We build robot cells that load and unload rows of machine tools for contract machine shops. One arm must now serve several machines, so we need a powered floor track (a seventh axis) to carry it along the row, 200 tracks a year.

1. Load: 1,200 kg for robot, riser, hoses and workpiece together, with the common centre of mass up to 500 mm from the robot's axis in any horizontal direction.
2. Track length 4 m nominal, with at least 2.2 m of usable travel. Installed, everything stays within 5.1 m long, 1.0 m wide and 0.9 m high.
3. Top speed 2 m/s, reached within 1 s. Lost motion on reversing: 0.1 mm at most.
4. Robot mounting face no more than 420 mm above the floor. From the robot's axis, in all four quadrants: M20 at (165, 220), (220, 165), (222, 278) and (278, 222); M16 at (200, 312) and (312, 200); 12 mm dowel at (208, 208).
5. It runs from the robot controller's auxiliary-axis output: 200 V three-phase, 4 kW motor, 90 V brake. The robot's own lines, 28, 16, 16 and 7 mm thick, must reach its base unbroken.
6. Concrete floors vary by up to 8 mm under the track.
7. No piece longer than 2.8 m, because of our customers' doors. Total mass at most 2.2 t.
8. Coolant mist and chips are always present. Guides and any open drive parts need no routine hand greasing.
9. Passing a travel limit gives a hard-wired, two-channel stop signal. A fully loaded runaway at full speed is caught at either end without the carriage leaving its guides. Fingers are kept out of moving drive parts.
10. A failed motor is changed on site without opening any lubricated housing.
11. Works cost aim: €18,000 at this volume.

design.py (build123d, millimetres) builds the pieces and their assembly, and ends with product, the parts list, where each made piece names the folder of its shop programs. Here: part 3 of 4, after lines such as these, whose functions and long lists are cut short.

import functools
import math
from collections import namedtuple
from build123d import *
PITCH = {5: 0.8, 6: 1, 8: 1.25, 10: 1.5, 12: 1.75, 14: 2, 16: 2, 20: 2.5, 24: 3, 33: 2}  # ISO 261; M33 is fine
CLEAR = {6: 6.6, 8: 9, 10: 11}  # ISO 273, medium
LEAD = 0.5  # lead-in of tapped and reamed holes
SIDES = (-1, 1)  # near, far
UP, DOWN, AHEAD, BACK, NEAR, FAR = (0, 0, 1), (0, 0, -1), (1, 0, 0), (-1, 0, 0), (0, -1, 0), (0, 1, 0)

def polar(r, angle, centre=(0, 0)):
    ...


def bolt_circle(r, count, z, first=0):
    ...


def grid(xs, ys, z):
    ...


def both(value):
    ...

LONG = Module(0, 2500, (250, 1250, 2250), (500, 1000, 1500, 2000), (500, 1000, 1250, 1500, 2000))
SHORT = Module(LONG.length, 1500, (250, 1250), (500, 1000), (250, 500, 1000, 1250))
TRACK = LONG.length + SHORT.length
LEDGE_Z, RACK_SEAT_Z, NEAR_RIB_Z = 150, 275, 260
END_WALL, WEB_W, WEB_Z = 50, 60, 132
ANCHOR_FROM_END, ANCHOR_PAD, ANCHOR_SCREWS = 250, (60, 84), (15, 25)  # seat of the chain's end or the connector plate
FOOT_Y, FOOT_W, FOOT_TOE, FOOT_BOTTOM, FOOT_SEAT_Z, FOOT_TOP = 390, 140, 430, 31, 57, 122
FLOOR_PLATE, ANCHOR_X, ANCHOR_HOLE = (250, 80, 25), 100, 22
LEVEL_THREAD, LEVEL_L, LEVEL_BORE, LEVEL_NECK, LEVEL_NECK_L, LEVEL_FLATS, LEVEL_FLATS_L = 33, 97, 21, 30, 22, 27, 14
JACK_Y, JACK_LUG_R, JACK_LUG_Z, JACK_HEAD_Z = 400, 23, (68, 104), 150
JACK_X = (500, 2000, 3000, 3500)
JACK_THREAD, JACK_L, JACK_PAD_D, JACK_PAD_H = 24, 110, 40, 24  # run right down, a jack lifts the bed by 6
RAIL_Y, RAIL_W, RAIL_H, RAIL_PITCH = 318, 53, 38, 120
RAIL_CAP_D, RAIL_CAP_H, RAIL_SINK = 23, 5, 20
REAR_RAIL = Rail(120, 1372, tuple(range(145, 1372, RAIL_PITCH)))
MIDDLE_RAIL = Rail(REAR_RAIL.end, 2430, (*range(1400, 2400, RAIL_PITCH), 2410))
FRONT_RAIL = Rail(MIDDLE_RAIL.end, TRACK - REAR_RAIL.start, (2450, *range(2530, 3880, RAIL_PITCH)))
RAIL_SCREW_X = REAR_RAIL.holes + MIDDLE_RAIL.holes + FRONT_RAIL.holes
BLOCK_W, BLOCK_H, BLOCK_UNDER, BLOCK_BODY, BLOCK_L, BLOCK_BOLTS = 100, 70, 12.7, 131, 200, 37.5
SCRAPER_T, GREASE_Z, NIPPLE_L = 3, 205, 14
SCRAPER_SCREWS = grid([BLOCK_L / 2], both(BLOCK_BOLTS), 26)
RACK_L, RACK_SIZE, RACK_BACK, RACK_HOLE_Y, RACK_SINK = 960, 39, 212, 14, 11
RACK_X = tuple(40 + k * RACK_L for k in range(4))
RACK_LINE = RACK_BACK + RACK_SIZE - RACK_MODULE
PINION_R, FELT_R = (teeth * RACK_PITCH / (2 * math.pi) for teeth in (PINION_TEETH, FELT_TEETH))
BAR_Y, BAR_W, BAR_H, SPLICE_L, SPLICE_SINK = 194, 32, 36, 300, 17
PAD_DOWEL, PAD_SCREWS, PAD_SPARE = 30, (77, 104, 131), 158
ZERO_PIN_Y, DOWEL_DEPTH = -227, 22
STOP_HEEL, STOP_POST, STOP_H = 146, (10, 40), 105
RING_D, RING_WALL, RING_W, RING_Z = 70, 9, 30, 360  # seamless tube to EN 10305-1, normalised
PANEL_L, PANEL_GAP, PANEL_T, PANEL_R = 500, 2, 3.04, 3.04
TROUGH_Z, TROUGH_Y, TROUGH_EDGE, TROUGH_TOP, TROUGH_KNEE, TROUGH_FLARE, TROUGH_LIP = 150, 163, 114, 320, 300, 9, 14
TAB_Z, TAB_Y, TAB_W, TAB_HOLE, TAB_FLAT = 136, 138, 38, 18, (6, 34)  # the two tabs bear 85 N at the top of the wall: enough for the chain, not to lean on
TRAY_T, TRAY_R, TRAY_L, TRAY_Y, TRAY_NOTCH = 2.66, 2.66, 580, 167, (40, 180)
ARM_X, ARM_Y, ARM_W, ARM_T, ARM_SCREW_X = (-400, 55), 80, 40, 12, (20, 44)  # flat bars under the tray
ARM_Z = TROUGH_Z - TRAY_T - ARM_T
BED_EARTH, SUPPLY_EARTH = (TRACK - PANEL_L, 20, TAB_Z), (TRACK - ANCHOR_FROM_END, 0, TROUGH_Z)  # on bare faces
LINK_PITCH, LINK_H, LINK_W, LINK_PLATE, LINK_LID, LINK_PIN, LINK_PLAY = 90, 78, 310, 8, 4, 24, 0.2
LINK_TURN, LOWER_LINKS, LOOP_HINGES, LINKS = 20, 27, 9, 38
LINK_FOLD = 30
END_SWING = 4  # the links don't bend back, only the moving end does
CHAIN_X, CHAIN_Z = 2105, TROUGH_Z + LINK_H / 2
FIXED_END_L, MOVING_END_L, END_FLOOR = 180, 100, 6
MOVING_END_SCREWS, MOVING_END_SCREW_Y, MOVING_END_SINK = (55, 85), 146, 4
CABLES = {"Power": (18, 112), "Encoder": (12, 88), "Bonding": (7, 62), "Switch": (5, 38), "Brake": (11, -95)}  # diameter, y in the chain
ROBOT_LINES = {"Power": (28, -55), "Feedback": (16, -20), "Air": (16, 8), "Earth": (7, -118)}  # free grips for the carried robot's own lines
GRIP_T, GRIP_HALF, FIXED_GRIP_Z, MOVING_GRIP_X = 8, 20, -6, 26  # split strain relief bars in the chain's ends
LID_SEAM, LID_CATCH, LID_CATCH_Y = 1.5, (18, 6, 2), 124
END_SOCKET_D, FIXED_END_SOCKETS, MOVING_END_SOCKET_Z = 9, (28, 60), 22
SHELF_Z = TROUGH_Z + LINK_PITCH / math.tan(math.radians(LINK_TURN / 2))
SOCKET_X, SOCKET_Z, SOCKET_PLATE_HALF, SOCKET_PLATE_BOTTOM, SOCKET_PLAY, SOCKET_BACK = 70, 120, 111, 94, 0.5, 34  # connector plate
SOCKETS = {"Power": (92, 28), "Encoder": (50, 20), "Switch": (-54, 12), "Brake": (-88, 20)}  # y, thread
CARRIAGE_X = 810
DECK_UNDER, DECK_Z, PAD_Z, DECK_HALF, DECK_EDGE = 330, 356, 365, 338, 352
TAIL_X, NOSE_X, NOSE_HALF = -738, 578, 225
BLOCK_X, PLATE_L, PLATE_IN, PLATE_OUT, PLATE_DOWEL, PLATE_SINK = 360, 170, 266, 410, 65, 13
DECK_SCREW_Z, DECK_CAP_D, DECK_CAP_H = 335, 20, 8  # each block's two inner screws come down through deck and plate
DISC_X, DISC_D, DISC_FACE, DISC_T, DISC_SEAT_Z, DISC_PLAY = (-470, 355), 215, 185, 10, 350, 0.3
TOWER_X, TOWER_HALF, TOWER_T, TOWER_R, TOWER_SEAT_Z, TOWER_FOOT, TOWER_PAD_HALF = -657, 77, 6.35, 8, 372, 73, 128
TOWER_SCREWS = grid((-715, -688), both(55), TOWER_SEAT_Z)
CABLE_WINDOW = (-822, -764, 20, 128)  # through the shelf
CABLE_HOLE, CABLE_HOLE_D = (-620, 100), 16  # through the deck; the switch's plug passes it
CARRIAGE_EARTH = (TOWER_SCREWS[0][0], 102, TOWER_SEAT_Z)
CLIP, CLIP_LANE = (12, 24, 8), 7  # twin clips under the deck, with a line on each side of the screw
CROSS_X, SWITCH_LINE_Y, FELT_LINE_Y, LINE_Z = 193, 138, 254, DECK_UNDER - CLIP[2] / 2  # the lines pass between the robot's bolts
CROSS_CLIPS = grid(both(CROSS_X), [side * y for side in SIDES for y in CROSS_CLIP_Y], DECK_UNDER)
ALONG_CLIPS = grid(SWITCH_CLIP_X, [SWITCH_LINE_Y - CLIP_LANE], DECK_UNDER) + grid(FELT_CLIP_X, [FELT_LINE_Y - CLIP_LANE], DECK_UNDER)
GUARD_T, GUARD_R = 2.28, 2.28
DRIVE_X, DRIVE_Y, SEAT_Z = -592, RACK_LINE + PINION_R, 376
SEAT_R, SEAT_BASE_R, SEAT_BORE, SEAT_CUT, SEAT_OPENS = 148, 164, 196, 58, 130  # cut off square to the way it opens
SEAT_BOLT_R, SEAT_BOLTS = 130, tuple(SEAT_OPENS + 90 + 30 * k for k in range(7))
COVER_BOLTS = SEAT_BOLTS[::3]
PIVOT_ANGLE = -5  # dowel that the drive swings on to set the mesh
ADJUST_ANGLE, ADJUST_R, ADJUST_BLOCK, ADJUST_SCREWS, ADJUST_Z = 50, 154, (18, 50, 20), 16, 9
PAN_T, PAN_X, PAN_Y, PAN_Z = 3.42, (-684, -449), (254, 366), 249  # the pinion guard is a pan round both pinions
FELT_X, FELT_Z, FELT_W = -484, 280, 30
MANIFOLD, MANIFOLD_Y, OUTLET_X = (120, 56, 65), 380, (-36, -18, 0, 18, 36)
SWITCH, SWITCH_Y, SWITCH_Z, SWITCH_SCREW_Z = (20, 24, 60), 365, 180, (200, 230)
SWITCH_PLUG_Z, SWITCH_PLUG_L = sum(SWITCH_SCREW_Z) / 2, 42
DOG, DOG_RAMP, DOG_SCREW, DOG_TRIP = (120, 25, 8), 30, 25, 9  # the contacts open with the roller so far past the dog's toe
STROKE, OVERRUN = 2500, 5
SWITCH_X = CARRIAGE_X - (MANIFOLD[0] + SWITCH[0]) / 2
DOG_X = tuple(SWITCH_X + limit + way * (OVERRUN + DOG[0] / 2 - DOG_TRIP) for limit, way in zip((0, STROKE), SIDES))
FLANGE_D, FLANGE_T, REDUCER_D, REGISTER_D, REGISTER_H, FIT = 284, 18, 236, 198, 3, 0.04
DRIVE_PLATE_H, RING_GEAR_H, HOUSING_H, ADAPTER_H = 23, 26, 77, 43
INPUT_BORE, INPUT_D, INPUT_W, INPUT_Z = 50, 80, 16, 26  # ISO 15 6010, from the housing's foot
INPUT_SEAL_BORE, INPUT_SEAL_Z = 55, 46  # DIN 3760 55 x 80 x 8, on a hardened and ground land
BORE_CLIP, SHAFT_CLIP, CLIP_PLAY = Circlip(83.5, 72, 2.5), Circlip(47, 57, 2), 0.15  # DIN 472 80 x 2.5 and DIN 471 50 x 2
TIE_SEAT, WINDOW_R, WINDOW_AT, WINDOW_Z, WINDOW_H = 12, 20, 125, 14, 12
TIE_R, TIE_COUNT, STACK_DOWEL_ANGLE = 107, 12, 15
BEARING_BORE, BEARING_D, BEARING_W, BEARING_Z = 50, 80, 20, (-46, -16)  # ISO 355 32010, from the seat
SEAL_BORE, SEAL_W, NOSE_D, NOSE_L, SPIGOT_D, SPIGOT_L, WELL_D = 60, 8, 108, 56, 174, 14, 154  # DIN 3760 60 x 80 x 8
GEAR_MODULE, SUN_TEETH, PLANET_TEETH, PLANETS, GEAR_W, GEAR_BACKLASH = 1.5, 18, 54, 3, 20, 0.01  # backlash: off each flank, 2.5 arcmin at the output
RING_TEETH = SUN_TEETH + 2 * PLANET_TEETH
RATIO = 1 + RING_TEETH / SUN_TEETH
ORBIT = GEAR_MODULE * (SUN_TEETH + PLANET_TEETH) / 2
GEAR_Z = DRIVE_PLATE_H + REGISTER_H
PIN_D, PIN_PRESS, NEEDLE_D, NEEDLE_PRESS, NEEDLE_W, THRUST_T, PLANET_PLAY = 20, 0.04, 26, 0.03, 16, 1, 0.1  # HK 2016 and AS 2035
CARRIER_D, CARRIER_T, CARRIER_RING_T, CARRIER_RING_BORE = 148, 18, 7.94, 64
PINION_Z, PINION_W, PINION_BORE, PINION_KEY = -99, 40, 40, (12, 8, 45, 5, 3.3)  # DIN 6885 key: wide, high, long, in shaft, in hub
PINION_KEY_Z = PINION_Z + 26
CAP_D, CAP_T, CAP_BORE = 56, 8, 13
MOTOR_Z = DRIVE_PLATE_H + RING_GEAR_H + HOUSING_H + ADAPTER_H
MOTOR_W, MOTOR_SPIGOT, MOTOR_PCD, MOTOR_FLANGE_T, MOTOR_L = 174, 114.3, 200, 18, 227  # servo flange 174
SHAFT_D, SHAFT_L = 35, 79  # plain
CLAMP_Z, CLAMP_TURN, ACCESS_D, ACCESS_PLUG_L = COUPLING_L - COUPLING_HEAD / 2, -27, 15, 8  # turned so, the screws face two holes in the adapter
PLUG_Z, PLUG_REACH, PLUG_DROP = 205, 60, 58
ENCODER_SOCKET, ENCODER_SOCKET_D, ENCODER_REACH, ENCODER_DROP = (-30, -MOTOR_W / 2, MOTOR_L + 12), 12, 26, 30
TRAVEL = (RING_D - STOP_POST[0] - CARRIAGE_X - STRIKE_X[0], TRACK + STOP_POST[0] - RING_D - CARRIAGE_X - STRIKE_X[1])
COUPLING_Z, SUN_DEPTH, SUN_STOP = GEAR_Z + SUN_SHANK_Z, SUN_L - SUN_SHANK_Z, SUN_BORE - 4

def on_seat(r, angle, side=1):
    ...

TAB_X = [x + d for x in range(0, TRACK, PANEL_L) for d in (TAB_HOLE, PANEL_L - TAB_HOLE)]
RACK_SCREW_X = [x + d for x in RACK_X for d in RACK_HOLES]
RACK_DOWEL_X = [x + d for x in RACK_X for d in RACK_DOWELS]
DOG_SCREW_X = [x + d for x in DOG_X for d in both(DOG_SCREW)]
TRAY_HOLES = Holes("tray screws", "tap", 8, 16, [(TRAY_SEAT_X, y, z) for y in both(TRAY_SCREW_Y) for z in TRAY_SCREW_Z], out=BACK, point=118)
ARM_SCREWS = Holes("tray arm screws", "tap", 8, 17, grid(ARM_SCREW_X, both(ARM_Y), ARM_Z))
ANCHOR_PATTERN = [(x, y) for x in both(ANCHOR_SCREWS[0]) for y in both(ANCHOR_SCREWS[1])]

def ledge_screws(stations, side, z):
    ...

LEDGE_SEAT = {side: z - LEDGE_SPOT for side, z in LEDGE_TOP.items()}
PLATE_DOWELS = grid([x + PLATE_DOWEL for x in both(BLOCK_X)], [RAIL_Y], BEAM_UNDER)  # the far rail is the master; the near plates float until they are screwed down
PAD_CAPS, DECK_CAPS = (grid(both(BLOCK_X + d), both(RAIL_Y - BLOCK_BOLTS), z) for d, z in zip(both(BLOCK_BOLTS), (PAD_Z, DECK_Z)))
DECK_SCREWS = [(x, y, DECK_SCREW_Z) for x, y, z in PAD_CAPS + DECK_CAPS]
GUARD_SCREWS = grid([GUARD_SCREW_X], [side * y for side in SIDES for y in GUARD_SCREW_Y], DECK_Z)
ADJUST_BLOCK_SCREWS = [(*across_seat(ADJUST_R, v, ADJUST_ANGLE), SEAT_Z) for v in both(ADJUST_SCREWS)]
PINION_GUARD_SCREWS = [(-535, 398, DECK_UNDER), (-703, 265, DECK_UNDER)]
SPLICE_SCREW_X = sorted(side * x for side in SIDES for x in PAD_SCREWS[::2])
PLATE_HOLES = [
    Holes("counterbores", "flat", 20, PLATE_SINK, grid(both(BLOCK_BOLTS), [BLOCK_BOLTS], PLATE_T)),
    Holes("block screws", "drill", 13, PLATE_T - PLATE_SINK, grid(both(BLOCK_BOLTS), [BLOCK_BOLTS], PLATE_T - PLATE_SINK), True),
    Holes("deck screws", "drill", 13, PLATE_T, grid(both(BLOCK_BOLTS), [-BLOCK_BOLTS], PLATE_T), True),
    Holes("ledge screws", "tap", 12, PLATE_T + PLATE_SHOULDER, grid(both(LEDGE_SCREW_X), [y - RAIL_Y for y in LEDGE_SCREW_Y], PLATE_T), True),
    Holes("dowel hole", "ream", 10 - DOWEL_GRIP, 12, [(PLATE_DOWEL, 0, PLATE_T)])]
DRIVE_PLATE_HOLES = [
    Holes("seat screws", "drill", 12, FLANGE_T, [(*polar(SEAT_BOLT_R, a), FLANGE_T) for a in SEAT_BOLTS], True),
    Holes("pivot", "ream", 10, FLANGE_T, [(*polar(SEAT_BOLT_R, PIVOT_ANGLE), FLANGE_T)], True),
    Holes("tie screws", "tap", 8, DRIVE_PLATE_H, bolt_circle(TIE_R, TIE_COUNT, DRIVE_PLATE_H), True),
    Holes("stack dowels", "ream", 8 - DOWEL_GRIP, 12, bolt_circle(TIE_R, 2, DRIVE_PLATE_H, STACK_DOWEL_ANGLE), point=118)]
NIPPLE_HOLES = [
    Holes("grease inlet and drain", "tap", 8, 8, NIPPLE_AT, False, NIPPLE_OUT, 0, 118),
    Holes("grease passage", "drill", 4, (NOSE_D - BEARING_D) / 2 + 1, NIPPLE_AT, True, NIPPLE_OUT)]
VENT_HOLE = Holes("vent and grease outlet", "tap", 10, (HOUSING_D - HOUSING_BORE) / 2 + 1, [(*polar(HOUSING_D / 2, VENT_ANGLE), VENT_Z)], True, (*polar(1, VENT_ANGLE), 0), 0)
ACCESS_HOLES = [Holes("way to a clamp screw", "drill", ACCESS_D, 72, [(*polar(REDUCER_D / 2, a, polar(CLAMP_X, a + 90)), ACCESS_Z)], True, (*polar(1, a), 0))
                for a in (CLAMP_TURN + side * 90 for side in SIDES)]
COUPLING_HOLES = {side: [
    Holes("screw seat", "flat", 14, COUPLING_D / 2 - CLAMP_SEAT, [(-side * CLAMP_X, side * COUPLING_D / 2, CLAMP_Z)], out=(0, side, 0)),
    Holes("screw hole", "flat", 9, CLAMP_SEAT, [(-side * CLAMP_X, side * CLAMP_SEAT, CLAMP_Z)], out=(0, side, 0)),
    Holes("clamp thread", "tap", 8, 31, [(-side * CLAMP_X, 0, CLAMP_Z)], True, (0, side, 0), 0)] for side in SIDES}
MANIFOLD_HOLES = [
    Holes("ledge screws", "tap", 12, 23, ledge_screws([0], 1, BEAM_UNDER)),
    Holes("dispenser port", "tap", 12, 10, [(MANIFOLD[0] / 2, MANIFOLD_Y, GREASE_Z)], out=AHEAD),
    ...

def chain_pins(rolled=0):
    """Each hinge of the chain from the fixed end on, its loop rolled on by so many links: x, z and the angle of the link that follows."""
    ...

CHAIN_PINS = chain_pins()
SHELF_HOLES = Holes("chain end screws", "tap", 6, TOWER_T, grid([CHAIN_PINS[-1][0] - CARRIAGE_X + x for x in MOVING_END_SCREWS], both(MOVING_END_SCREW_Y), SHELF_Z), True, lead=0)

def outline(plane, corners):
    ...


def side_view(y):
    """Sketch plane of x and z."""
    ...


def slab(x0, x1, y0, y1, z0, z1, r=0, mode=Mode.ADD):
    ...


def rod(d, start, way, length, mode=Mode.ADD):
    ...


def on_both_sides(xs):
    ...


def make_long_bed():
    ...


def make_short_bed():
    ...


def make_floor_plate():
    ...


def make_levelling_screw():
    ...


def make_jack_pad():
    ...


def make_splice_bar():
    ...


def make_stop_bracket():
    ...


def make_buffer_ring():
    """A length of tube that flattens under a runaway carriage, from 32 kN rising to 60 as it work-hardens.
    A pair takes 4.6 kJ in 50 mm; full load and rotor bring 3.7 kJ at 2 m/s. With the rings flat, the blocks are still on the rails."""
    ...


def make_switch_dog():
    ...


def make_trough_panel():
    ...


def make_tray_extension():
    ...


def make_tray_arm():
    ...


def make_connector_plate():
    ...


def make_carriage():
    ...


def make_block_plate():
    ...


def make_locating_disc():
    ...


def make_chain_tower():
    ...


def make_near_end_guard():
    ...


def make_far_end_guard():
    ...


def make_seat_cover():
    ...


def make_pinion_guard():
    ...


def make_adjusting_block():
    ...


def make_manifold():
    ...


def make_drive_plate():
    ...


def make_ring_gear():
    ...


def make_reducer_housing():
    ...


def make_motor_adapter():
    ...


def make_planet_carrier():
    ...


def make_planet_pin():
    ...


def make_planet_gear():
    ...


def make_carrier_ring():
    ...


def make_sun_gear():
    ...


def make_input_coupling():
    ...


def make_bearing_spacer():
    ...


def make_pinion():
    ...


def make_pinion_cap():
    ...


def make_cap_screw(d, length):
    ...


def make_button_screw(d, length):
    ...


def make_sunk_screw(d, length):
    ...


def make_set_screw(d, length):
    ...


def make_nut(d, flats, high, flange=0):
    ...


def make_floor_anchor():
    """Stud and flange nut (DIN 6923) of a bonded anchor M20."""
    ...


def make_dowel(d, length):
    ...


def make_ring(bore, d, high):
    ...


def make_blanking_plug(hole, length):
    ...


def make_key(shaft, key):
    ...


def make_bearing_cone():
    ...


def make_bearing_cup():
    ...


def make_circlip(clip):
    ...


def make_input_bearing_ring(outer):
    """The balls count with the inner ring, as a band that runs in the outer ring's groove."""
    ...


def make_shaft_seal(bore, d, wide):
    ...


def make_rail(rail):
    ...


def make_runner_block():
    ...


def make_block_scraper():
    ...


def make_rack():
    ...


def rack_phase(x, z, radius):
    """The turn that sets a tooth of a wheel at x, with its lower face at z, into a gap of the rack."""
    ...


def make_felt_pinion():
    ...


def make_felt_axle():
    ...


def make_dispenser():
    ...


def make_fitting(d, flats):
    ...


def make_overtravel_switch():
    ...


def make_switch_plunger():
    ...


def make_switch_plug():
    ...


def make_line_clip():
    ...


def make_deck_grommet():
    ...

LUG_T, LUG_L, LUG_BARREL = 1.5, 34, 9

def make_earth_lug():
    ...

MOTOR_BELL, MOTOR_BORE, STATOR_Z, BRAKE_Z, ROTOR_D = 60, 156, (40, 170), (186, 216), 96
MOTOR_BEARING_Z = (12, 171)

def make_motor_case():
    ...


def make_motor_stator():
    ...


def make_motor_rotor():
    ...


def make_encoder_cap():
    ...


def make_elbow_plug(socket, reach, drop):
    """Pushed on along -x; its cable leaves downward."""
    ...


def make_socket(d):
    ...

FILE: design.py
# ------------------------------------------------------------------ bought: closed cable chain; a link runs along -x and curls toward +z
LINK_R, LINK_IN = LINK_H / 2, LINK_W / 2 - 2 * LINK_PLATE
LINK_GAP = LINK_R * math.tan(math.radians(LINK_FOLD / 2))


def link_tube(x0, x1, lead, trail, swing=0):
    """The closed section between two hinges, cut back toward +z where it meets a neighbour."""
    back = LINK_R * math.tan(math.radians(swing))
    profile = [(x0, -LINK_R), (x1 - back, -LINK_R), (x1, 0), (x1 - LINK_GAP * lead, LINK_R), (x0 + LINK_GAP * trail, LINK_R), (x0, 0)]
    extrude(outline(side_view(0), profile), LINK_W / 2, both=True)
    slab(x0, x1, *both(LINK_IN), LINK_LID - LINK_R, LINK_R - LINK_LID, mode=Mode.SUBTRACT)


def link_eyes(x):
    for side in SIDES:
        way, face = (0, side, 0), LINK_W / 2 - LINK_PLATE
        rod(LINK_H - 2, (x, side * (LINK_IN - LINK_PLAY), 0), way, LINK_PLATE + LINK_PLAY, Mode.SUBTRACT)
        rod(LINK_H - 3, (x, side * face, 0), way, LINK_PLATE)
        rod(LINK_PIN + LINK_PLAY, (x, side * face, 0), way, LINK_PLATE - 2, Mode.SUBTRACT)


def link_pins(x):
    for side in SIDES:
        way, face = (0, side, 0), LINK_W / 2 - LINK_PLATE - LINK_PLAY
        rod(LINK_H - 2, (x, side * face, 0), way, 2 * LINK_PLATE, Mode.SUBTRACT)
        rod(LINK_H - 3, (x, side * LINK_IN, 0), way, LINK_PLATE - LINK_PLAY)
        rod(LINK_PIN, (x, side * face, 0), way, LINK_PLATE - 2.5)
    inner, outer = LINK_R - LINK_LID - 3, LINK_R - LINK_LID - 0.5
    for side in SIDES:  # tongues that slide under the next link's lids
        tongue = [polar(inner, 64), polar(outer + 6, 64), polar(outer + 3, 73), polar(outer, 74), polar(outer, 93), polar(outer, 112), polar(inner, 112), polar(inner, 88)]
        extrude(outline(side_view(0), [(x + u, side * v) for u, v in tongue]), LINK_IN, both=True)


def make_chain_link():
    with BuildPart() as link:
        link_tube(LINK_PLAY / 2 - LINK_PITCH, -LINK_PLAY / 2, True, True)
        link_eyes(0)
        long, wide, deep = LID_CATCH
        for side in SIDES:  # the seams and catches of the snap-on lid
            slab(-LINK_PITCH, 0, side * LINK_IN, side * (LINK_IN + LID_SEAM), LINK_R - LID_SEAM / 2, LINK_R, mode=Mode.SUBTRACT)
            slab((-LINK_PITCH - long) / 2, (long - LINK_PITCH) / 2, side * LID_CATCH_Y, side * (LID_CATCH_Y + wide), LINK_R - deep, LINK_R, mode=Mode.SUBTRACT)
        link_pins(-LINK_PITCH)
    return link.part


def cable_grips(x, z):
    for d, y in (*CABLES.values(), *ROBOT_LINES.values()):
        rod(d, (x, y, z), AHEAD, GRIP_T, Mode.SUBTRACT)


def make_chain_fixed_end():
    with BuildPart() as end:
        link_tube(LINK_PLAY / 2, FIXED_END_L, False, True)
        slab(LINK_R + 3, FIXED_END_L, *both(LINK_IN), 0, LINK_R, mode=Mode.SUBTRACT)
        extrude(outline(side_view(0), [(100, LINK_R), (112, LINK_R - 18), (FIXED_END_L, LINK_R - 18), (FIXED_END_L, LINK_R)]), LINK_W, both=True, mode=Mode.SUBTRACT)
        slab(LINK_R + 3, FIXED_END_L, *both(LINK_IN), -LINK_R, END_FLOOR - LINK_R)
        slab(FIXED_END_L - GRIP_T, FIXED_END_L, *both(LINK_IN), -LINK_R, FIXED_GRIP_Z + GRIP_HALF)
        cable_grips(FIXED_END_L - GRIP_T, FIXED_GRIP_Z)
        link_pins(0)
        for at in grid(FIXED_END_SOCKETS, both(MOVING_END_SCREW_Y), LINK_R):
            rod(END_SOCKET_D, at, DOWN, 4, Mode.SUBTRACT)
        for x, y in ANCHOR_PATTERN:
            rod(9, (LONG.length - ANCHOR_FROM_END - CHAIN_X + x, y, -LINK_R), UP, END_FLOOR, Mode.SUBTRACT)
    return end.part


def make_chain_moving_end():
    with BuildPart() as end:
        link_tube(-MOVING_END_L, -LINK_PLAY / 2, True, False, END_SWING)
        slab(-MOVING_END_L / 2, GRIP_T - MOVING_GRIP_X, *both(LINK_IN), *both(GRIP_HALF))
        slab(-MOVING_END_L / 2, -MOVING_GRIP_X, *both(LINK_IN - GRIP_T), *both(GRIP_HALF), mode=Mode.SUBTRACT)
        cable_grips(-MOVING_GRIP_X, 0)
        link_eyes(0)
        x0, x1 = (CHAIN_PINS[-1][0] - CARRIAGE_X - x for x in CABLE_WINDOW[:2])
        slab(x1, x0, *CABLE_WINDOW[2:], 0, LINK_R, mode=Mode.SUBTRACT)
        for y in both(MOVING_END_SCREW_Y):
            for x in MOVING_END_SCREWS:
                rod(CLEAR[6], (-x, y, -LINK_R), UP, LINK_H, Mode.SUBTRACT)
                rod(11, (-x, y, -LINK_R), UP, MOVING_END_SINK, Mode.SUBTRACT)
                rod(END_SOCKET_D, (-x, math.copysign(LINK_W / 2, y), MOVING_END_SOCKET_Z), (0, -y, 0), 3, Mode.SUBTRACT)
            for z in both(MOVING_END_SOCKET_Z):
                rod(END_SOCKET_D, (-MOVING_END_L, y, z), AHEAD, 8, Mode.SUBTRACT)  # sockets for mounting by the face
    return end.part


# ------------------------------------------------------------------ where the copies stand
def standing(points, lift=0, way=UP, on=Location()):
    return [on * Plane(Vector(*p) + Vector(*way) * lift, z_dir=way).location for p in points]


ON_CARRIAGE = Pos(CARRIAGE_X, 0, 0)
ON_DRIVE = ON_CARRIAGE * Pos(DRIVE_X, DRIVE_Y, SEAT_Z)
ON_MOTOR = ON_DRIVE * Pos(0, 0, MOTOR_Z)

ON_HOUSING = ON_DRIVE * Pos(0, 0, DRIVE_PLATE_H + RING_GEAR_H)
ON_ADJUSTER = ON_DRIVE * Rot(0, 0, ADJUST_ANGLE) * Pos(ADJUST_R, 0, 0)
ON_FELT = ON_CARRIAGE * Pos(FELT_X, RACK_LINE + FELT_R, FELT_Z)
ON_CONNECTORS = Pos(TRACK - ANCHOR_FROM_END, 0, 0)
PHASE = rack_phase(CARRIAGE_X + DRIVE_X, SEAT_Z + PINION_Z, PINION_R)
ON_OUTPUT = ON_DRIVE * Rot(0, 0, PHASE)
ON_SUN = ON_DRIVE * Rot(0, 0, RATIO * PHASE) * Pos(0, 0, GEAR_Z)
ON_COUPLING = ON_DRIVE * Location((0, 0, COUPLING_Z), CLAMP_TURN)
ON_INPUT = ON_HOUSING * Pos(0, 0, INPUT_Z)
ON_ADAPTER = ON_HOUSING * Pos(0, 0, HOUSING_H)
ON_PLUNGER = Pos(SWITCH_X, SWITCH_Y, SWITCH_Z)
ON_PINS = [ON_OUTPUT * Rot(0, 0, k * 360 / PLANETS) * Pos(ORBIT, 0, GEAR_Z) for k in range(PLANETS)]
PLANET_TURN = Rot(0, 0, (180 - RING_TEETH * PHASE) / PLANET_TEETH)
BEARINGS = [ON_DRIVE * Pos(0, 0, BEARING_Z[0]), ON_DRIVE * Pos(0, 0, BEARING_Z[1] + BEARING_W) * Rot(180, 0, 0)]
PORTS = [standing(port.at, 0, port.out, on)[0] for port, on in ((NIPPLE_HOLES[0], ON_DRIVE), (VENT_HOLE, ON_HOUSING))]
FEET = [(m.start + x, y, 0) for m in (LONG, SHORT) for x in m.feet for y in both(FOOT_Y)]
ANCHORS = grid((FEET[0][0] - ANCHOR_X, FEET[-1][0] + ANCHOR_X), both(FOOT_Y), FLOOR_PLATE[2])
JACKS = [(x, y, 0) for x in JACK_X for y in both(JACK_Y)]
RAIL_SCREWS = grid(RAIL_SCREW_X, both(RAIL_Y), LEDGE_Z + RAIL_H)
SPLICES = [Pos(LONG.length, y, RACK_SEAT_Z) for y in both(BAR_Y)]
STOPS = [Location((x, y, RACK_SEAT_Z), turn) for x, turn in ((0, 180), (TRACK, 0)) for y in both(BAR_Y)]
BLOCKS = [Location((CARRIAGE_X + x, y, LEDGE_Z), 180 * (x > 0)) for y in both(RAIL_Y) for x in both(BLOCK_X)]
BLOCK_ENDS = [at * Rot(0, 0, turn) for at in BLOCKS for turn in (0, 180)]
PLATES = [Location((CARRIAGE_X + x, y, LEDGE_Z + BLOCK_H), 180 * (y < 0)) for y in both(RAIL_Y) for x in both(BLOCK_X)]
ON_LINKS = [Pos(x, 0, z) * Rot(0, angle, 0) for x, z, angle in CHAIN_PINS]
ON_SOCKET = {name: standing([(SOCKET_X - GUARD_T / 2, y, SOCKET_Z)], way=AHEAD, on=ON_CONNECTORS)[0] for name, (y, d) in SOCKETS.items()}
POWER_PLUG = ON_MOTOR * Location((-MOTOR_W / 2, 0, PLUG_Z), 180)
BRAKE_PLUG = ON_MOTOR * Location((0, -MOTOR_W / 2, PLUG_Z), -90)
ENCODER_PLUG = ON_MOTOR * Location(ENCODER_SOCKET, -90)
SWITCH_PLUG = standing([(-MANIFOLD[0] / 2 - SWITCH[0], SWITCH_Y, SWITCH_PLUG_Z)], way=BACK, on=ON_CARRIAGE)[0]
EARTHS = [Pos(*BED_EARTH), ON_CARRIAGE * Location(CARRIAGE_EARTH, 15), Pos(*SUPPLY_EARTH) * Pos(0, 0, GUARD_T)]
CLIPS = [ON_CARRIAGE * Location(at, turn) for places, turn in ((ALONG_CLIPS, 0), (CROSS_CLIPS, 90)) for at in places]


def socket_nut(name):
    d = SOCKETS[name][1]
    return ON_SOCKET[name] * Pos(0, 0, GUARD_T) * make_nut(d, d + 4, 5)


if __name__ == "__main__":
    floor_plate, levelling_screw, lock_nut, anchor = make_floor_plate(), make_levelling_screw(), make_nut(LEVEL_THREAD, 50, 28, 68), make_floor_anchor()
    jack_pad, splice_bar, stop_bracket, buffer_ring = make_jack_pad(), make_splice_bar(), make_stop_bracket(), make_buffer_ring()
    rear_rail, middle_rail, front_rail, rail_cap = make_rail(REAR_RAIL), make_rail(MIDDLE_RAIL), make_rail(FRONT_RAIL), make_ring(0, RAIL_CAP_D + FIT, RAIL_CAP_H)
    rack, dog, panel, link = make_rack(), make_switch_dog(), make_trough_panel(), make_chain_link()
    tray_arm, earth_lug, line_clip = make_tray_arm(), make_earth_lug(), make_line_clip()
    block, scraper, block_plate, disc = make_runner_block(), make_block_scraper(), make_block_plate(), make_locating_disc()
    cone, cup, planet, planet_pin = make_bearing_cone(), make_bearing_cup(), make_planet_gear(), make_planet_pin()
    needles, thrust_washer, washer = make_ring(PIN_D + FIT, NEEDLE_D, NEEDLE_W), make_ring(PIN_D + 0.1, 35, THRUST_T), make_ring(10.5, 20, 2)
    motor_bearing, metering_valve = make_ring(SHAFT_D + FIT, 62, 14), make_fitting(8, 11)
    deck_cap, access_plug = make_blanking_plug(DECK_CAP_D, DECK_CAP_H), make_blanking_plug(ACCESS_D, ACCESS_PLUG_L)
    assembly = Compound(children=[
        Pos(LONG.start, 0, 0) * make_long_bed(),  # Long bed-1
        Pos(SHORT.start, 0, 0) * make_short_bed(),  # Short bed-1
        *[at * floor_plate for at in standing(FEET)],  # Floor plate
        *[at * levelling_screw for at in standing(FEET, FLOOR_PLATE[2])],  # Levelling screw
        *[at * lock_nut for at in standing(FEET, FOOT_SEAT_Z)],  # Lock nut
        *[at * make_cap_screw(20, 120) for at in standing(FEET, FLOOR_PLATE[2] + LEVEL_L)],  # Foot bolt
        *[at * anchor for at in standing(ANCHORS)],  # Floor anchor
        *[at * make_cap_screw(JACK_THREAD, JACK_L) for at in standing(JACKS, JACK_HEAD_Z)],  # Jack screw
        *[at * jack_pad for at in standing(JACKS, JACK_HEAD_Z - JACK_L)],  # Jack pad
        *[at * splice_bar for at in SPLICES],  # Splice bar
        *[at * Pos(x, 0, BAR_H - SPLICE_SINK) * make_cap_screw(16, 50) for at in SPLICES for x in SPLICE_SCREW_X],  # Splice screw
        *[at * Pos(x, 0, -DOWEL_DEPTH) * make_dowel(12, 50) for at in SPLICES for x in both(PAD_DOWEL)],  # Splice dowel
        *[Pos(LONG.length + x, ZERO_PIN_Y, RACK_SEAT_Z - DOWEL_DEPTH) * make_dowel(16, 60) for x in both(PAD_DOWEL)],  # Zero pin
        *[Pos(REAR_RAIL.start, y, LEDGE_Z) * rear_rail for y in both(RAIL_Y)],  # Rear rail
        *[Pos(MIDDLE_RAIL.start, y, LEDGE_Z) * middle_rail for y in both(RAIL_Y)],  # Middle rail
        *[Pos(FRONT_RAIL.start, y, LEDGE_Z) * front_rail for y in both(RAIL_Y)],  # Front rail
        *[at * make_cap_screw(14, 45) for at in standing(RAIL_SCREWS, -RAIL_SINK)],  # Rail screw
        *[at * rail_cap for at in standing(RAIL_SCREWS, -RAIL_CAP_H)],  # Rail cap
        *[Pos(x, RACK_BACK, RACK_SEAT_Z) * rack for x in RACK_X],  # Rack
        *[Pos(x, RACK_BACK + RACK_HOLE_Y, RACK_SEAT_Z + RACK_SIZE - RACK_SINK) * make_cap_screw(10, 45) for x in RACK_SCREW_X],  # Rack screw
        *[Pos(x, RACK_BACK + RACK_HOLE_Y, RACK_SEAT_Z - DOWEL_DEPTH) * make_dowel(8, 50) for x in RACK_DOWEL_X],  # Rack dowel
        *[at * stop_bracket for at in STOPS],  # Stop bracket
        *[at * Pos(STOP_POST[0] - RING_D / 2, 0, RING_Z - RACK_SEAT_Z) * buffer_ring for at in STOPS],  # Buffer ring
        *[at * Pos(-x, 0, BAR_H) * make_cap_screw(16, 65) for at in STOPS for x in PAD_SCREWS],  # Stop screw
        *[at * Pos(-PAD_DOWEL, 0, -DOWEL_DEPTH) * make_dowel(12, 50) for at in STOPS],  # Stop dowel
        *[Pos(x, SWITCH_Y, LEDGE_Z) * dog for x in DOG_X],  # Switch dog
        *[Pos(x, SWITCH_Y, LEDGE_Z + DOG[2]) * make_sunk_screw(6, 20) for x in DOG_SCREW_X],  # Dog screw
        *[at * panel for at in on_both_sides(range(PANEL_L // 2, TRACK, PANEL_L))],  # Trough panel
        *[at * make_button_screw(8, 16) for at in standing(grid(TAB_X, both(TAB_Y), TAB_Z), PANEL_T)],  # Trough screw
        *[Pos(0, y, ARM_Z) * tray_arm for y in both(ARM_Y)],  # Tray arm
        *[at * make_sunk_screw(8, 25) for at in standing(ARM_SCREWS.at, ARM_T)],  # Tray arm screw
        Location() * make_tray_extension(),  # Tray extension-1
        *[at * make_button_screw(8, 16) for at in standing(TRAY_HOLES.at, TRAY_T, BACK)],  # Tray screw
        ON_CONNECTORS * make_connector_plate(),  # Connector plate-1
        *[ON_CONNECTORS * Pos(x, y, TROUGH_Z + GUARD_T) * make_button_screw(8, 16) for x, y in ANCHOR_PATTERN],  # Connector plate screw
        ON_SOCKET["Power"] * make_socket(SOCKETS["Power"][1]),  # Power socket-1
        ON_SOCKET["Encoder"] * make_socket(SOCKETS["Encoder"][1]),  # Encoder socket-1
        ON_SOCKET["Switch"] * make_socket(SOCKETS["Switch"][1]),  # Switch socket-1
        ON_SOCKET["Brake"] * make_socket(SOCKETS["Brake"][1]),  # Brake socket-1
        socket_nut("Power"),  # Power socket nut-1
        socket_nut("Encoder"),  # Encoder socket nut-1
        socket_nut("Switch"),  # Switch socket nut-1
        socket_nut("Brake"),  # Brake socket nut-1
        ON_LINKS[0] * make_chain_fixed_end(),  # Chain fixed end-1
        *[at * link for at in ON_LINKS[:-1]],  # Chain link
        ON_LINKS[-1] * make_chain_moving_end(),  # Chain moving end-1
        *[Pos(LONG.length - ANCHOR_FROM_END + x, y, TROUGH_Z + END_FLOOR) * make_button_screw(8, 20) for x, y in ANCHOR_PATTERN],  # Fixed end screw
        *[at * make_cap_screw(6, 80) for at in standing(SHELF_HOLES.at, LINK_H - MOVING_END_SINK, on=ON_CARRIAGE)],  # Moving end screw
        *[at * block for at in BLOCKS],  # Runner block
        *[at * scraper for at in BLOCK_ENDS],  # Block scraper
        *[at * make_button_screw(6, 12) for end in BLOCK_ENDS for at in standing(SCRAPER_SCREWS, SCRAPER_T, AHEAD, end)],  # Scraper screw
        *[at * block_plate for at in PLATES],  # Block plate
        *[at * Pos(*p) * make_cap_screw(12, 25) for at in PLATES for p in PLATE_HOLES[1].at],  # Block screw
        *[at * make_dowel(10, 24) for at in standing(PLATE_DOWELS, -12, on=ON_CARRIAGE)],  # Plate dowel
        ON_CARRIAGE * make_carriage(),  # Carriage-1
        *[at * make_cap_screw(12, 130) for at in standing(DECK_SCREWS, on=ON_CARRIAGE)],  # Deck screw
        *[at * deck_cap for at in standing(PAD_CAPS + DECK_CAPS, -DECK_CAP_H - LEAD, on=ON_CARRIAGE)],  # Deck cap
        *[at * make_cap_screw(12, 70) for at in standing(ledge_screws(both(BLOCK_X), -1, LEDGE_SEAT[-1]), on=ON_CARRIAGE)],  # Near ledge screw
        *[at * make_cap_screw(12, 90) for at in standing(ledge_screws(both(BLOCK_X), 1, LEDGE_SEAT[1]), on=ON_CARRIAGE)],  # Far ledge screw
        *[at * make_cap_screw(12, 90) for at in standing(ledge_screws([0], 1, LEDGE_SEAT[1]), on=ON_CARRIAGE)],  # Manifold screw
        *[at * make_cap_screw(12, 20) for at in standing(ledge_screws([0], -1, LEDGE_SEAT[-1]), on=ON_CARRIAGE)],  # Blanking screw
        *[ON_CARRIAGE * Pos(x, 0, DISC_SEAT_Z) * disc for x in DISC_X],  # Locating disc
        *[ON_CARRIAGE * Pos(x, 0, DISC_SEAT_Z + DISC_T) * make_sunk_screw(6, 20) for x in DISC_X],  # Disc screw
        ON_CARRIAGE * make_chain_tower(),  # Chain tower-1
        *[at * make_cap_screw(10, 25) for at in standing(TOWER_SCREWS, TOWER_T, on=ON_CARRIAGE)],  # Tower screw
        ON_CARRIAGE * make_near_end_guard(),  # Near end guard-1
        ON_CARRIAGE * make_far_end_guard(),  # Far end guard-1
        *[at * make_button_screw(6, 12) for at in standing(GUARD_SCREWS, GUARD_T, on=ON_CARRIAGE)],  # End guard screw
        ON_CARRIAGE * Location((DRIVE_X, -DRIVE_Y, SEAT_Z), -SEAT_OPENS) * make_seat_cover(),  # Seat cover-1
        *[ON_CARRIAGE * Pos(*on_seat(SEAT_BOLT_R, a, -1), SEAT_Z + GUARD_T) * make_button_screw(10, 20) for a in COVER_BOLTS],  # Cover screw
        ON_CARRIAGE * make_pinion_guard(),  # Pinion guard-1
        *[at * make_button_screw(6, 12) for at in standing(PINION_GUARD_SCREWS, PAN_T, DOWN, ON_CARRIAGE)],  # Pinion guard screw
        ON_CARRIAGE * make_manifold(),  # Manifold-1
        *[at * make_dispenser() for at in standing(MANIFOLD_HOLES[1].at, 0, AHEAD, ON_CARRIAGE)],  # Grease dispenser
        *[at * metering_valve for at in standing(MANIFOLD_HOLES[3].at, 0, NEAR, ON_CARRIAGE)],  # Metering fitting
        ON_CARRIAGE * Pos(-MANIFOLD[0] / 2, SWITCH_Y, SWITCH_Z) * make_overtravel_switch(),  # Overtravel switch-1
        ON_PLUNGER * make_switch_plunger(),  # Switch plunger-1
        *[at * make_cap_screw(5, 30) for at in standing(MANIFOLD_HOLES[5].at, SWITCH[0], BACK, ON_CARRIAGE)],  # Switch screw
        SWITCH_PLUG * make_switch_plug(),  # Switch plug-1
        ON_CARRIAGE * Pos(*CABLE_HOLE, DECK_Z) * make_deck_grommet(),  # Deck grommet-1
        *[at * line_clip for at in CLIPS],  # Line clip
        *[at * Pos(0, 0, -CLIP[2]) * Rot(180, 0, 0) * make_button_screw(6, 16) for at in CLIPS],  # Clip screw
        *[at * earth_lug for at in EARTHS],  # Earth lug
        *[at * Pos(0, 0, LUG_T) * make_cap_screw(8, 16) for at in EARTHS],  # Earth screw
        ON_FELT * make_felt_axle(),  # Felt axle-1
        ON_FELT * Rot(0, 0, rack_phase(CARRIAGE_X + FELT_X, FELT_Z, FELT_R)) * make_felt_pinion(),  # Felt pinion-1
        ON_ADJUSTER * make_adjusting_block(),  # Adjusting block-1
        *[at * make_cap_screw(8, 35) for at in standing(ADJUST_BLOCK_SCREWS, ADJUST_BLOCK[2], on=ON_CARRIAGE)],  # Adjusting block screw
        ON_ADJUSTER * Pos(FLANGE_D / 2 + 30 - ADJUST_R, 0, ADJUST_Z) * Rot(0, 90, 0) * make_set_screw(8, 30),  # Push screw-1
        ON_ADJUSTER * Pos(ADJUST_BLOCK[0] / 2, 0, ADJUST_Z) * Rot(0, 90, 0) * make_nut(8, 13, 4),  # Push screw nut-1
        ON_DRIVE * Pos(*polar(SEAT_BOLT_R, PIVOT_ANGLE), -16) * make_dowel(10, 32),  # Pivot dowel-1
        ON_DRIVE * make_drive_plate(),  # Drive plate-1
        *[at * washer for at in standing(DRIVE_PLATE_HOLES[0].at, on=ON_DRIVE)],  # Drive washer
        *[at * make_cap_screw(10, 40) for at in standing(DRIVE_PLATE_HOLES[0].at, 2, on=ON_DRIVE)],  # Drive screw
        *[at * cup for at in BEARINGS],  # Bearing cup
        *[at * cone for at in BEARINGS],  # Bearing cone
        ON_OUTPUT * Pos(0, 0, BEARING_Z[0] + BEARING_W) * make_bearing_spacer(),  # Bearing spacer-1
        ON_DRIVE * Pos(0, 0, 1 - NOSE_L) * make_shaft_seal(SEAL_BORE, BEARING_D, SEAL_W),  # Shaft seal-1
        ON_OUTPUT * make_planet_carrier(),  # Planet carrier-1
        ON_OUTPUT * Pos(0, 0, PINION_KEY_Z) * make_key(PINION_BORE, PINION_KEY),  # Pinion key-1
        ON_OUTPUT * Pos(0, 0, PINION_Z) * make_pinion(),  # Pinion-1
        ON_OUTPUT * Pos(0, 0, PINION_Z - CAP_T) * make_pinion_cap(),  # Pinion cap-1
        ON_OUTPUT * Pos(0, 0, PINION_Z - CAP_T) * Rot(180, 0, 0) * make_cap_screw(12, 30),  # Pinion screw-1
        *[at * Pos(0, 0, -THRUST_T - CARRIER_T) * planet_pin for at in ON_PINS],  # Planet pin
        *[at * Pos(0, 0, z) * thrust_washer for z in (-THRUST_T, GEAR_W) for at in ON_PINS],  # Thrust washer
        *[at * Pos(0, 0, (GEAR_W - NEEDLE_W) / 2) * needles for at in ON_PINS],  # Needle bearing
        *[at * Pos(0, 0, PLANET_PLAY) * PLANET_TURN * planet for at in ON_PINS],  # Planet gear
        ON_OUTPUT * Pos(0, 0, GEAR_Z + GEAR_W + THRUST_T) * make_carrier_ring(),  # Carrier ring-1
        *[at * Pos(0, 0, GEAR_W + THRUST_T + CARRIER_RING_T) * make_cap_screw(8, 20) for at in ON_PINS],  # Carrier screw
        ON_DRIVE * Pos(0, 0, DRIVE_PLATE_H) * make_ring_gear(),  # Ring gear-1
        *[at * make_dowel(8, 50) for at in standing(DRIVE_PLATE_HOLES[3].at, -12, on=ON_DRIVE)],  # Stack dowel
        ON_HOUSING * make_reducer_housing(),  # Reducer housing-1
        PORTS[0] * make_fitting(8, 11),  # Grease nipple-1
        PORTS[1] * make_fitting(10, 13),  # Relief valve-1
        ON_INPUT * make_input_bearing_ring(True),  # Input bearing outer ring-1
        ON_INPUT * make_input_bearing_ring(False),  # Input bearing inner ring-1
        ON_INPUT * make_circlip(BORE_CLIP),  # Bore circlip-1
        ON_INPUT * make_circlip(SHAFT_CLIP),  # Shaft circlip-1
        ON_HOUSING * Pos(0, 0, INPUT_SEAL_Z + SEAL_W) * Rot(180, 0, 0) * make_shaft_seal(INPUT_SEAL_BORE, INPUT_D, SEAL_W),  # Input seal-1
        ON_ADAPTER * make_motor_adapter(),  # Motor adapter-1
        *[at * access_plug for way in ACCESS_HOLES for at in standing(way.at, -ACCESS_PLUG_L - 3, way.out, ON_ADAPTER)],  # Access plug
        *[at * make_cap_screw(8, 130) for at in standing(bolt_circle(TIE_R, TIE_COUNT, HOUSING_H + TIE_SEAT), on=ON_HOUSING)],  # Tie screw
        ON_SUN * make_sun_gear(),  # Sun gear-1
        ON_COUPLING * make_input_coupling(),  # Input coupling-1
        *[at * make_cap_screw(8, 25) for _, hole, _ in COUPLING_HOLES.values() for at in standing(hole.at, 0, hole.out, ON_COUPLING)],  # Clamp screw
        ON_MOTOR * make_motor_case(),  # Motor case-1
        ON_MOTOR * make_motor_stator(),  # Motor stator-1
        ON_MOTOR * Rot(0, 0, RATIO * PHASE) * make_motor_rotor(),  # Motor rotor-1
        *[ON_MOTOR * Pos(0, 0, z) * motor_bearing for z in MOTOR_BEARING_Z],  # Motor bearing
        ON_MOTOR * make_shaft_seal(SHAFT_D, 52, 7),  # Motor shaft seal-1
        ON_MOTOR * Pos(0, 0, BRAKE_Z[0]) * make_ring(SHAFT_D + 1, 130, BRAKE_Z[1] - BRAKE_Z[0]),  # Motor brake-1
        ON_MOTOR * Pos(0, 0, MOTOR_L) * make_ring(12.5, 62, 28),  # Motor encoder-1
        ON_MOTOR * Pos(0, 0, MOTOR_L) * make_encoder_cap(),  # Encoder cap-1
        *[at * make_cap_screw(12, 35) for at in standing(bolt_circle(MOTOR_PCD / 2, 4, MOTOR_FLANGE_T, 45), on=ON_MOTOR)],  # Motor screw
        POWER_PLUG * make_elbow_plug(28, PLUG_REACH, PLUG_DROP),  # Power plug-1
        BRAKE_PLUG * make_elbow_plug(20, PLUG_REACH, PLUG_DROP),  # Brake plug-1
        ENCODER_PLUG * make_elbow_plug(ENCODER_SOCKET_D, ENCODER_REACH, ENCODER_DROP),  # Encoder plug-1
    ])

    # -------------------------------------------------------------- product
    def copies(name, first, last=None):
        """Copies first to last of a piece, or the first so many."""
        return [f"{name}-{k}" for k in (range(first, last + 1) if last else range(1, first + 1))]

    def made(name, material, finish, **more):
        return {name: {"folder": name.lower().replace(" ", "_"), "material": material, "finish": finish, **more}}

    def bought(name, sold_as, finish, material=None, grams=None, **more):
        return {name: {"bought": sold_as, "finish": finish, **({"material": material, "grams": grams} if material else {}), **more}}

    def thread(male, d, z0, z1, pitch=None, at=(0, 0)):
        return {"male": male, "d": d, "pitch": pitch or PITCH[d], "from": [*at, z0], "to": [*at, z1]}

    def foot_threads(module):
        return [thread(False, LEVEL_THREAD, FOOT_SEAT_Z, FOOT_BOTTOM, at=(x, y)) for x in module.feet for y in both(FOOT_Y)]

    def put(names, way=UP, travel=150):
        return {"put": [names] if isinstance(names, str) else names, "from": list(way), "travel": travel}

    def group(name, first, *steps):
        return {"group": name, "steps": [{"put": [first] if isinstance(first, str) else first}, *steps]}

    def point(place, x=0, y=0, z=0):
        return [round(v, 2) for v in (place * Pos(x, y, z)).position]

    def facing(angle):
        return [*polar(1, angle), 0]

    PAINT, BLACK, ZINC, SHEET, BRIGHT = "#1e1e20 paint", "blackened steel", "zinc steel", "galvanised steel", "steel"
    C45, S235, S355, DC01, DX51, CASE, ALLOY = ("steel C45", "mild steel S235", "structural steel S355", "steel DC01", "galvanised steel DX51D",
                                                "case-hardening steel 16MnCr5", "alloy steel 42CrMo4")
    MOTOR = "AC servo motor 200 V 4 kW, 22 N m at standstill, 64 N m peak, 3000 rpm at most, flange 174, IP67, with 90 V holding brake and absolute encoder"
    CHAIN = "closed cable chain, pitch 90, 278 x 70 inside, radius 255, with pivoting end brackets and strain reliefs"
    BLOCK = "ball runner block size 55 for a linear guide rail, with seals"
    FELT = "felt lubrication pinion module 4, 16 teeth, with its axle"
    LIMIT = "roller plunger limit switch 24 V 2 A, spring return, two positively opening contacts to IEC 60947-5-1"
    BALL = "deep groove ball bearing 6010-2RS C4, 50 x 80 x 16, greased for life"
    TAPER = "tapered roller bearing 32010, 50 x 80 x 20"
    FOOT_COUNT, LONG_FEET, RAIL_COUNT = len(FEET), 2 * len(LONG.feet), len(RAIL_SCREWS)
    STILL = LOWER_LINKS - math.ceil(TRAVEL[1] / (2 * LINK_PITCH))  # links that never leave the trough count with the bed
    MOTOR_PARTS = ["Motor case-1", "Motor stator-1", *copies("Motor bearing", 2), "Motor shaft seal-1", "Motor brake-1", "Motor encoder-1", "Encoder cap-1"]
    GRIP_X, DROP_R = round(CHAIN_PINS[-1][0] - CARRIAGE_X + MOVING_GRIP_X), 62  # where the cables leave the chain, and their bend down the tower
    MOTOR_TORQUE, MOTOR_RPM, EFFICIENCY, PAYLOAD = (22, 64), 3000, 0.95, 1200
    THRUST = [round(torque * RATIO * EFFICIENCY * 1000 / PINION_R, -1) for torque in MOTOR_TORQUE]

    def link_body(k):
        return "bed" if k <= STILL else f"link {k}"

    def on_carriage(*stations):
        return [["carriage", [CARRIAGE_X + x, y, z], list(way)] for (x, y, z), way in stations]

    def cable(name, finish, start, lane, *onward):
        """Along the trough, through both strain reliefs and the chain, and on over the carriage."""
        d, y = CABLES[name]
        z = WEB_Z + d / 2 + 1
        trough = [*start, [start[-1][0] - 110, lane, z], [LONG.length - 70, lane, z], *([CHAIN_X + FIXED_END_L - x, y, CHAIN_Z + FIXED_GRIP_Z] for x in (0, GRIP_T))]
        chain = [[link_body(k), point(at, -LINK_PITCH / 2, y), list(-Plane(at).x_dir)] for k, at in enumerate(ON_LINKS[:-1], 1) if k == 1 or k >= STILL]
        return {"d": d, "finish": finish, "through": [["bed", p, BACK] for p in trough] + chain + on_carriage(((GRIP_X, y, SHELF_Z + LINK_R), AHEAD)) + sum(onward, [])}

    def from_socket(name):
        return [point(ON_SOCKET[name], z=z) for z in (-SOCKET_BACK, -SOCKET_BACK - 90)]

    def down_the_tower(name, z):
        y, centre = CABLES[name][1], (GRIP_X, SHELF_Z + LINK_R - DROP_R)
        bend = [(polar(DROP_R, angle, centre), polar(1, angle - 90)) for angle in (45, 0)]
        return on_carriage(*(((x, y, h), (u, 0, w)) for (x, h), (u, w) in bend), ((GRIP_X + DROP_R, y, z), DOWN))

    def lug_mouth(k):
        return point(EARTHS[k], -LUG_L, 0, LUG_BARREL / 2 + 0.5)

    def into(plug, reach=PLUG_REACH, drop=PLUG_DROP):
        return [["carriage", point(plug, reach, 0, -drop), UP]]

    def grease_tube(outlet, *stations):
        start = (OUTLET_X[outlet], MANIFOLD_Y - MANIFOLD[1] / 2 - NIPPLE_L, GREASE_Z)
        return {"d": 4, "finish": "white plastic", "through": on_carriage((start, NEAR), *stations)}

    def under_deck(end):
        return [((end * (CROSS_X - CLIP_LANE), -y, LINE_Z), NEAR) for y in both(NOSE_HALF + 10)]

    def block_port(end, side):
        return (end * (BLOCK_X - BLOCK_L / 2 - NIPPLE_L), side * RAIL_Y, GREASE_Z), (end, 0, 0)

    def folds(pins):
        return {k: pins[k - 1][2] - pins[k - 2][2] for k in range(STILL + 1, LINKS + 1)}

    def rolled(n):
        pins = chain_pins(n)
        travel = pins[-3][0] + math.sqrt((2 * LINK_PITCH) ** 2 - (pins[-1][1] - CHAIN_PINS[-1][1]) ** 2) - CHAIN_PINS[-1][0]
        return {"travel": round(travel, 3), **{f"chain {k}": fold - FOLDS[k] for k, fold in folds(pins).items() if k != LINKS - 1}}

    FOLDS = folds(CHAIN_PINS)
    POSES = [rolled(n / 4) for n in range(2 * STROKE // LINK_PITCH + 1)]

    product = {
        "name": "Robot floor track, 4 m (seventh axis)",
        "yearly": 200,
        "pieces": {
            **made("Long bed", "cast iron", PAINT, threads=foot_threads(LONG)),
            **made("Short bed", "cast iron", PAINT, threads=foot_threads(SHORT)),
            **made("Floor plate", S235, PAINT),
            **made("Levelling screw", ALLOY, BLACK, threads=[thread(True, LEVEL_THREAD, 0, LEVEL_L - LEVEL_NECK_L)]),
            **made("Jack pad", C45, ZINC),
            **made("Splice bar", C45, BLACK),
            **made("Stop bracket", ALLOY, BLACK),
            **made("Buffer ring", S355, BLACK),
            **made("Switch dog", S235, ZINC),
            **made("Trough panel", DX51, SHEET),
            **made("Tray extension", DX51, SHEET),
            **made("Tray arm", S235, ZINC),
            **made("Connector plate", DC01, PAINT),
            **made("Carriage", "ductile iron", PAINT),
            **made("Block plate", C45, BLACK),
            **made("Locating disc", C45, ZINC),
            **made("Chain tower", S235, PAINT),
            **made("Near end guard", DC01, PAINT),
            **made("Far end guard", DC01, PAINT),
            **made("Seat cover", DC01, PAINT),
            **made("Pinion guard", DC01, PAINT),
            **made("Manifold", "aluminium 6061-T6", "aluminium"),
            **made("Adjusting block", C45, BLACK),
            **made("Drive plate", "cast iron", PAINT),
            **made("Ring gear", ALLOY, BLACK),
            **made("Reducer housing", "cast iron", PAINT),
            **made("Motor adapter", "cast iron", PAINT),
            **made("Planet carrier", ALLOY, BRIGHT),
            **made("Planet pin", CASE, BRIGHT),
            **made("Planet gear", ALLOY, BRIGHT),
            **made("Carrier ring", S235, BLACK),
            **made("Sun gear", ALLOY, BRIGHT),
            **made("Input coupling", ALLOY, BLACK),
            **made("Bearing spacer", C45, BRIGHT),
            **made("Pinion", ALLOY, BRIGHT),
            **made("Pinion cap", C45, BLACK),
            **{name: {"bought": size, "finish": BLACK} for name, size in {
                "Foot bolt": "ISO4762 M20x120", "Splice screw": "ISO4762 M16x50", "Stop screw": "ISO4762 M16x65", "Rail screw": "ISO4762 M14x45",
                "Rack screw": "ISO4762 M10x45", "Block screw": "ISO4762 M12x25", "Near ledge screw": "ISO4762 M12x70", "Far ledge screw": "ISO4762 M12x90",
                "Manifold screw": "ISO4762 M12x90", "Blanking screw": "ISO4762 M12x20", "Tower screw": "ISO4762 M10x25", "Switch screw": "ISO4762 M5x30",
                "Adjusting block screw": "ISO4762 M8x35", "Drive screw": "ISO4762 M10x40", "Pinion screw": "ISO4762 M12x30", "Carrier screw": "ISO4762 M8x20",
                "Tie screw": "ISO4762 M8x130", "Clamp screw": "ISO4762 M8x25", "Motor screw": "ISO4762 M12x35", "Push screw": "ISO4026 M8x30",
                "End guard screw": "ISO7380 M6x12", "Pinion guard screw": "ISO7380 M6x12", "Cover screw": "ISO7380 M10x20",
                "Deck screw": "ISO4762 M12x130", "Connector plate screw": "ISO7380 M8x16", "Drive washer": "ISO7089 M10"}.items()},
            **{name: {"bought": size, "finish": ZINC} for name, size in {
                "Trough screw": "ISO7380 M8x16", "Tray screw": "ISO7380 M8x16", "Fixed end screw": "ISO7380 M8x20", "Moving end screw": "ISO4762 M6x80",
                "Scraper screw": "ISO7380 M6x12", "Dog screw": "ISO10642 M6x20", "Disc screw": "ISO10642 M6x20", "Push screw nut": "ISO4035 M8",
                "Tray arm screw": "ISO10642 M8x25", "Earth screw": "ISO4762 M8x16", "Clip screw": "ISO7380 M6x16"}.items()},
            **{name: {"bought": size} for name, size in {
                "Splice dowel": "ISO2338 12x50", "Stop dowel": "ISO2338 12x50", "Zero pin": "ISO2338 16x60", "Rack dowel": "ISO2338 8x50",
                "Plate dowel": "ISO2338 10x24", "Pivot dowel": "ISO2338 10x32", "Stack dowel": "ISO2338 8x50"}.items()},
            **bought("Jack screw", "socket cap screw M24 x 110, ISO 4762, fully threaded, with a locking patch", BLACK, "steel", 500, threads=[thread(True, JACK_THREAD, 0, -JACK_L)]),
            **bought("Lock nut", "flange nut M33 x 2", ZINC, "steel", 350, threads=[thread(False, LEVEL_THREAD, 0, 28)]),
            **bought("Floor anchor", "bonded floor anchor M20 with flange nut", ZINC, "steel", 200),
            **{name: {"bought": f"linear guide rail size 55, {rail.end - rail.start} long, hardened and ground", "finish": "stainless steel", "material": "steel",
                      "grams": round(13 * (rail.end - rail.start), -2)} for name, rail in (("Rear rail", REAR_RAIL), ("Middle rail", MIDDLE_RAIL), ("Front rail", FRONT_RAIL))},
            **bought("Rail cap", "hole cap for a size 55 rail", "aluminium", "aluminium", 5),
            **bought("Runner block", BLOCK, "#8a7868 paint", "steel", 5400, threads=[
                *[thread(False, 12, BLOCK_H, BLOCK_H - 17, at=(x, y)) for x in both(BLOCK_BOLTS) for y in both(BLOCK_BOLTS)],
                *[{"male": False, "d": 6, "pitch": PITCH[6], "from": [end * x, y, z], "to": [end * (x - 12), y, z]} for end in SIDES for x, y, z in SCRAPER_SCREWS]]),
            **bought("Block scraper", "scraper plate for a size 55 runner block", "stainless steel", "stainless steel", 90),
            **bought("Rack", "helical rack module 4, 39 x 39 x 960, hardened and ground, quality 6", BLACK, "steel", 9800),
            **bought("Chain fixed end", CHAIN, "#2a2a2d plastic", "PA6-GF30", 900),
            **bought("Chain link", CHAIN, "#38383c plastic", "PA6-GF30", 520),
            **bought("Chain moving end", CHAIN, "#2a2a2d plastic", "PA6-GF30", 560),
            **{f"{name} socket": {"bought": f"keyed circular panel socket M{SOCKETS[name][1]}, {rating}", "finish": "black plastic", "material": "zinc", "grams": 4 * SOCKETS[name][1],
                                  "threads": [thread(True, SOCKETS[name][1], 0, 22, 1)]}
               for name, rating in (("Power", "4 pins, 600 V 46 A"), ("Encoder", "10 pins, 50 V 3 A"), ("Switch", "5 pins, 60 V 4 A"), ("Brake", "3 pins, 250 V 7 A"))},
            **{f"{name} socket nut": {"bought": f"panel nut M{d} x 1", "finish": BLACK, "material": "brass", "grams": d // 3, "threads": [thread(False, d, 0, 5, 1)]} for name, (y, d) in SOCKETS.items()},
            **bought("Power plug", "keyed elbow plug, 4 pins, 600 V 46 A", "black plastic", "aluminium", 190),
            **bought("Brake plug", "keyed elbow plug, 3 pins, 250 V 7 A", "dark grey plastic", "aluminium", 120),
            **bought("Encoder plug", "keyed elbow plug, 10 pins, 50 V 3 A", "aluminium", "zinc", 70),
            **bought("Switch plug", "keyed straight plug M12, 5 pins, 60 V 4 A", "black plastic", "TPU", 15),
            **bought("Deck grommet", "slit grommet for a 5 mm cable in a 16 mm hole", "black rubber", "rubber NBR", 6),
            **bought("Line clip", "twin clip for 4 and 5 mm lines", "black plastic", "PA6", 2),
            **bought("Earth lug", "crimped ring lug M8, 10 mm2, tinned", ZINC, "copper", 12),
            **bought("Overtravel switch", LIMIT, "black plastic", "zinc", 110),
            **bought("Switch plunger", LIMIT, BRIGHT, "steel", 20),
            **bought("Deck cap", "blanking plug for a 20 mm hole", "black rubber", "rubber NBR", 3),
            **bought("Access plug", "blanking plug for a 15 mm hole", "black rubber", "rubber NBR", 2),
            **bought("Grease dispenser", "grease dispenser 125 cm3 with its own battery drive", "grey plastic", "PA6", 330, threads=[thread(True, 12, 0, -7)]),
            **bought("Metering fitting", "metering fitting M8 for a 4 mm tube", "brass", "brass", 9, threads=[thread(True, 8, 0, -7)]),
            **bought("Grease nipple", "grease nipple M8 x 1.25", ZINC, "steel", 9, threads=[thread(True, 8, 0, -7)]),
            **bought("Relief valve", "pressure relief vent M10 x 1.5, 0.3 bar", ZINC, "steel", 14, threads=[thread(True, 10, 0, -7)]),
            **bought("Felt axle", FELT, BLACK, "steel", 110, threads=[thread(True, 10, DECK_UNDER - FELT_Z, DECK_UNDER - FELT_Z + 14)]),
            **bought("Felt pinion", FELT, "white felt", "felt", 45),
            **bought("Bearing cup", TAPER, BRIGHT, "steel", 110),
            **bought("Bearing cone", TAPER, BRIGHT, "steel", 260),
            **bought("Needle bearing", "drawn cup needle bearing HK 2016", BRIGHT, "steel", 19),
            **bought("Thrust washer", "hardened thrust washer AS 2035", BRIGHT, "steel", 5),
            **bought("Shaft seal", "radial shaft seal 60 x 80 x 8, DIN 3760", "black rubber", "rubber NBR", 30),
            **bought("Pinion key", "parallel key 12 x 8 x 45, DIN 6885", BRIGHT, "steel", 32),
            **bought("Input bearing outer ring", BALL, BRIGHT, "steel", 120),
            **bought("Input bearing inner ring", BALL, BRIGHT, "steel", 140),
            **bought("Bore circlip", "circlip 80 x 2.5, DIN 472", BLACK, "spring steel", 22, flexible=True),
            **bought("Shaft circlip", "circlip 50 x 2, DIN 471", BLACK, "spring steel", 10, flexible=True),
            **bought("Input seal", "radial shaft seal 55 x 80 x 8, DIN 3760", "black rubber", "rubber FKM", 35),
            **bought("Motor case", MOTOR, PAINT, "aluminium", 7200),
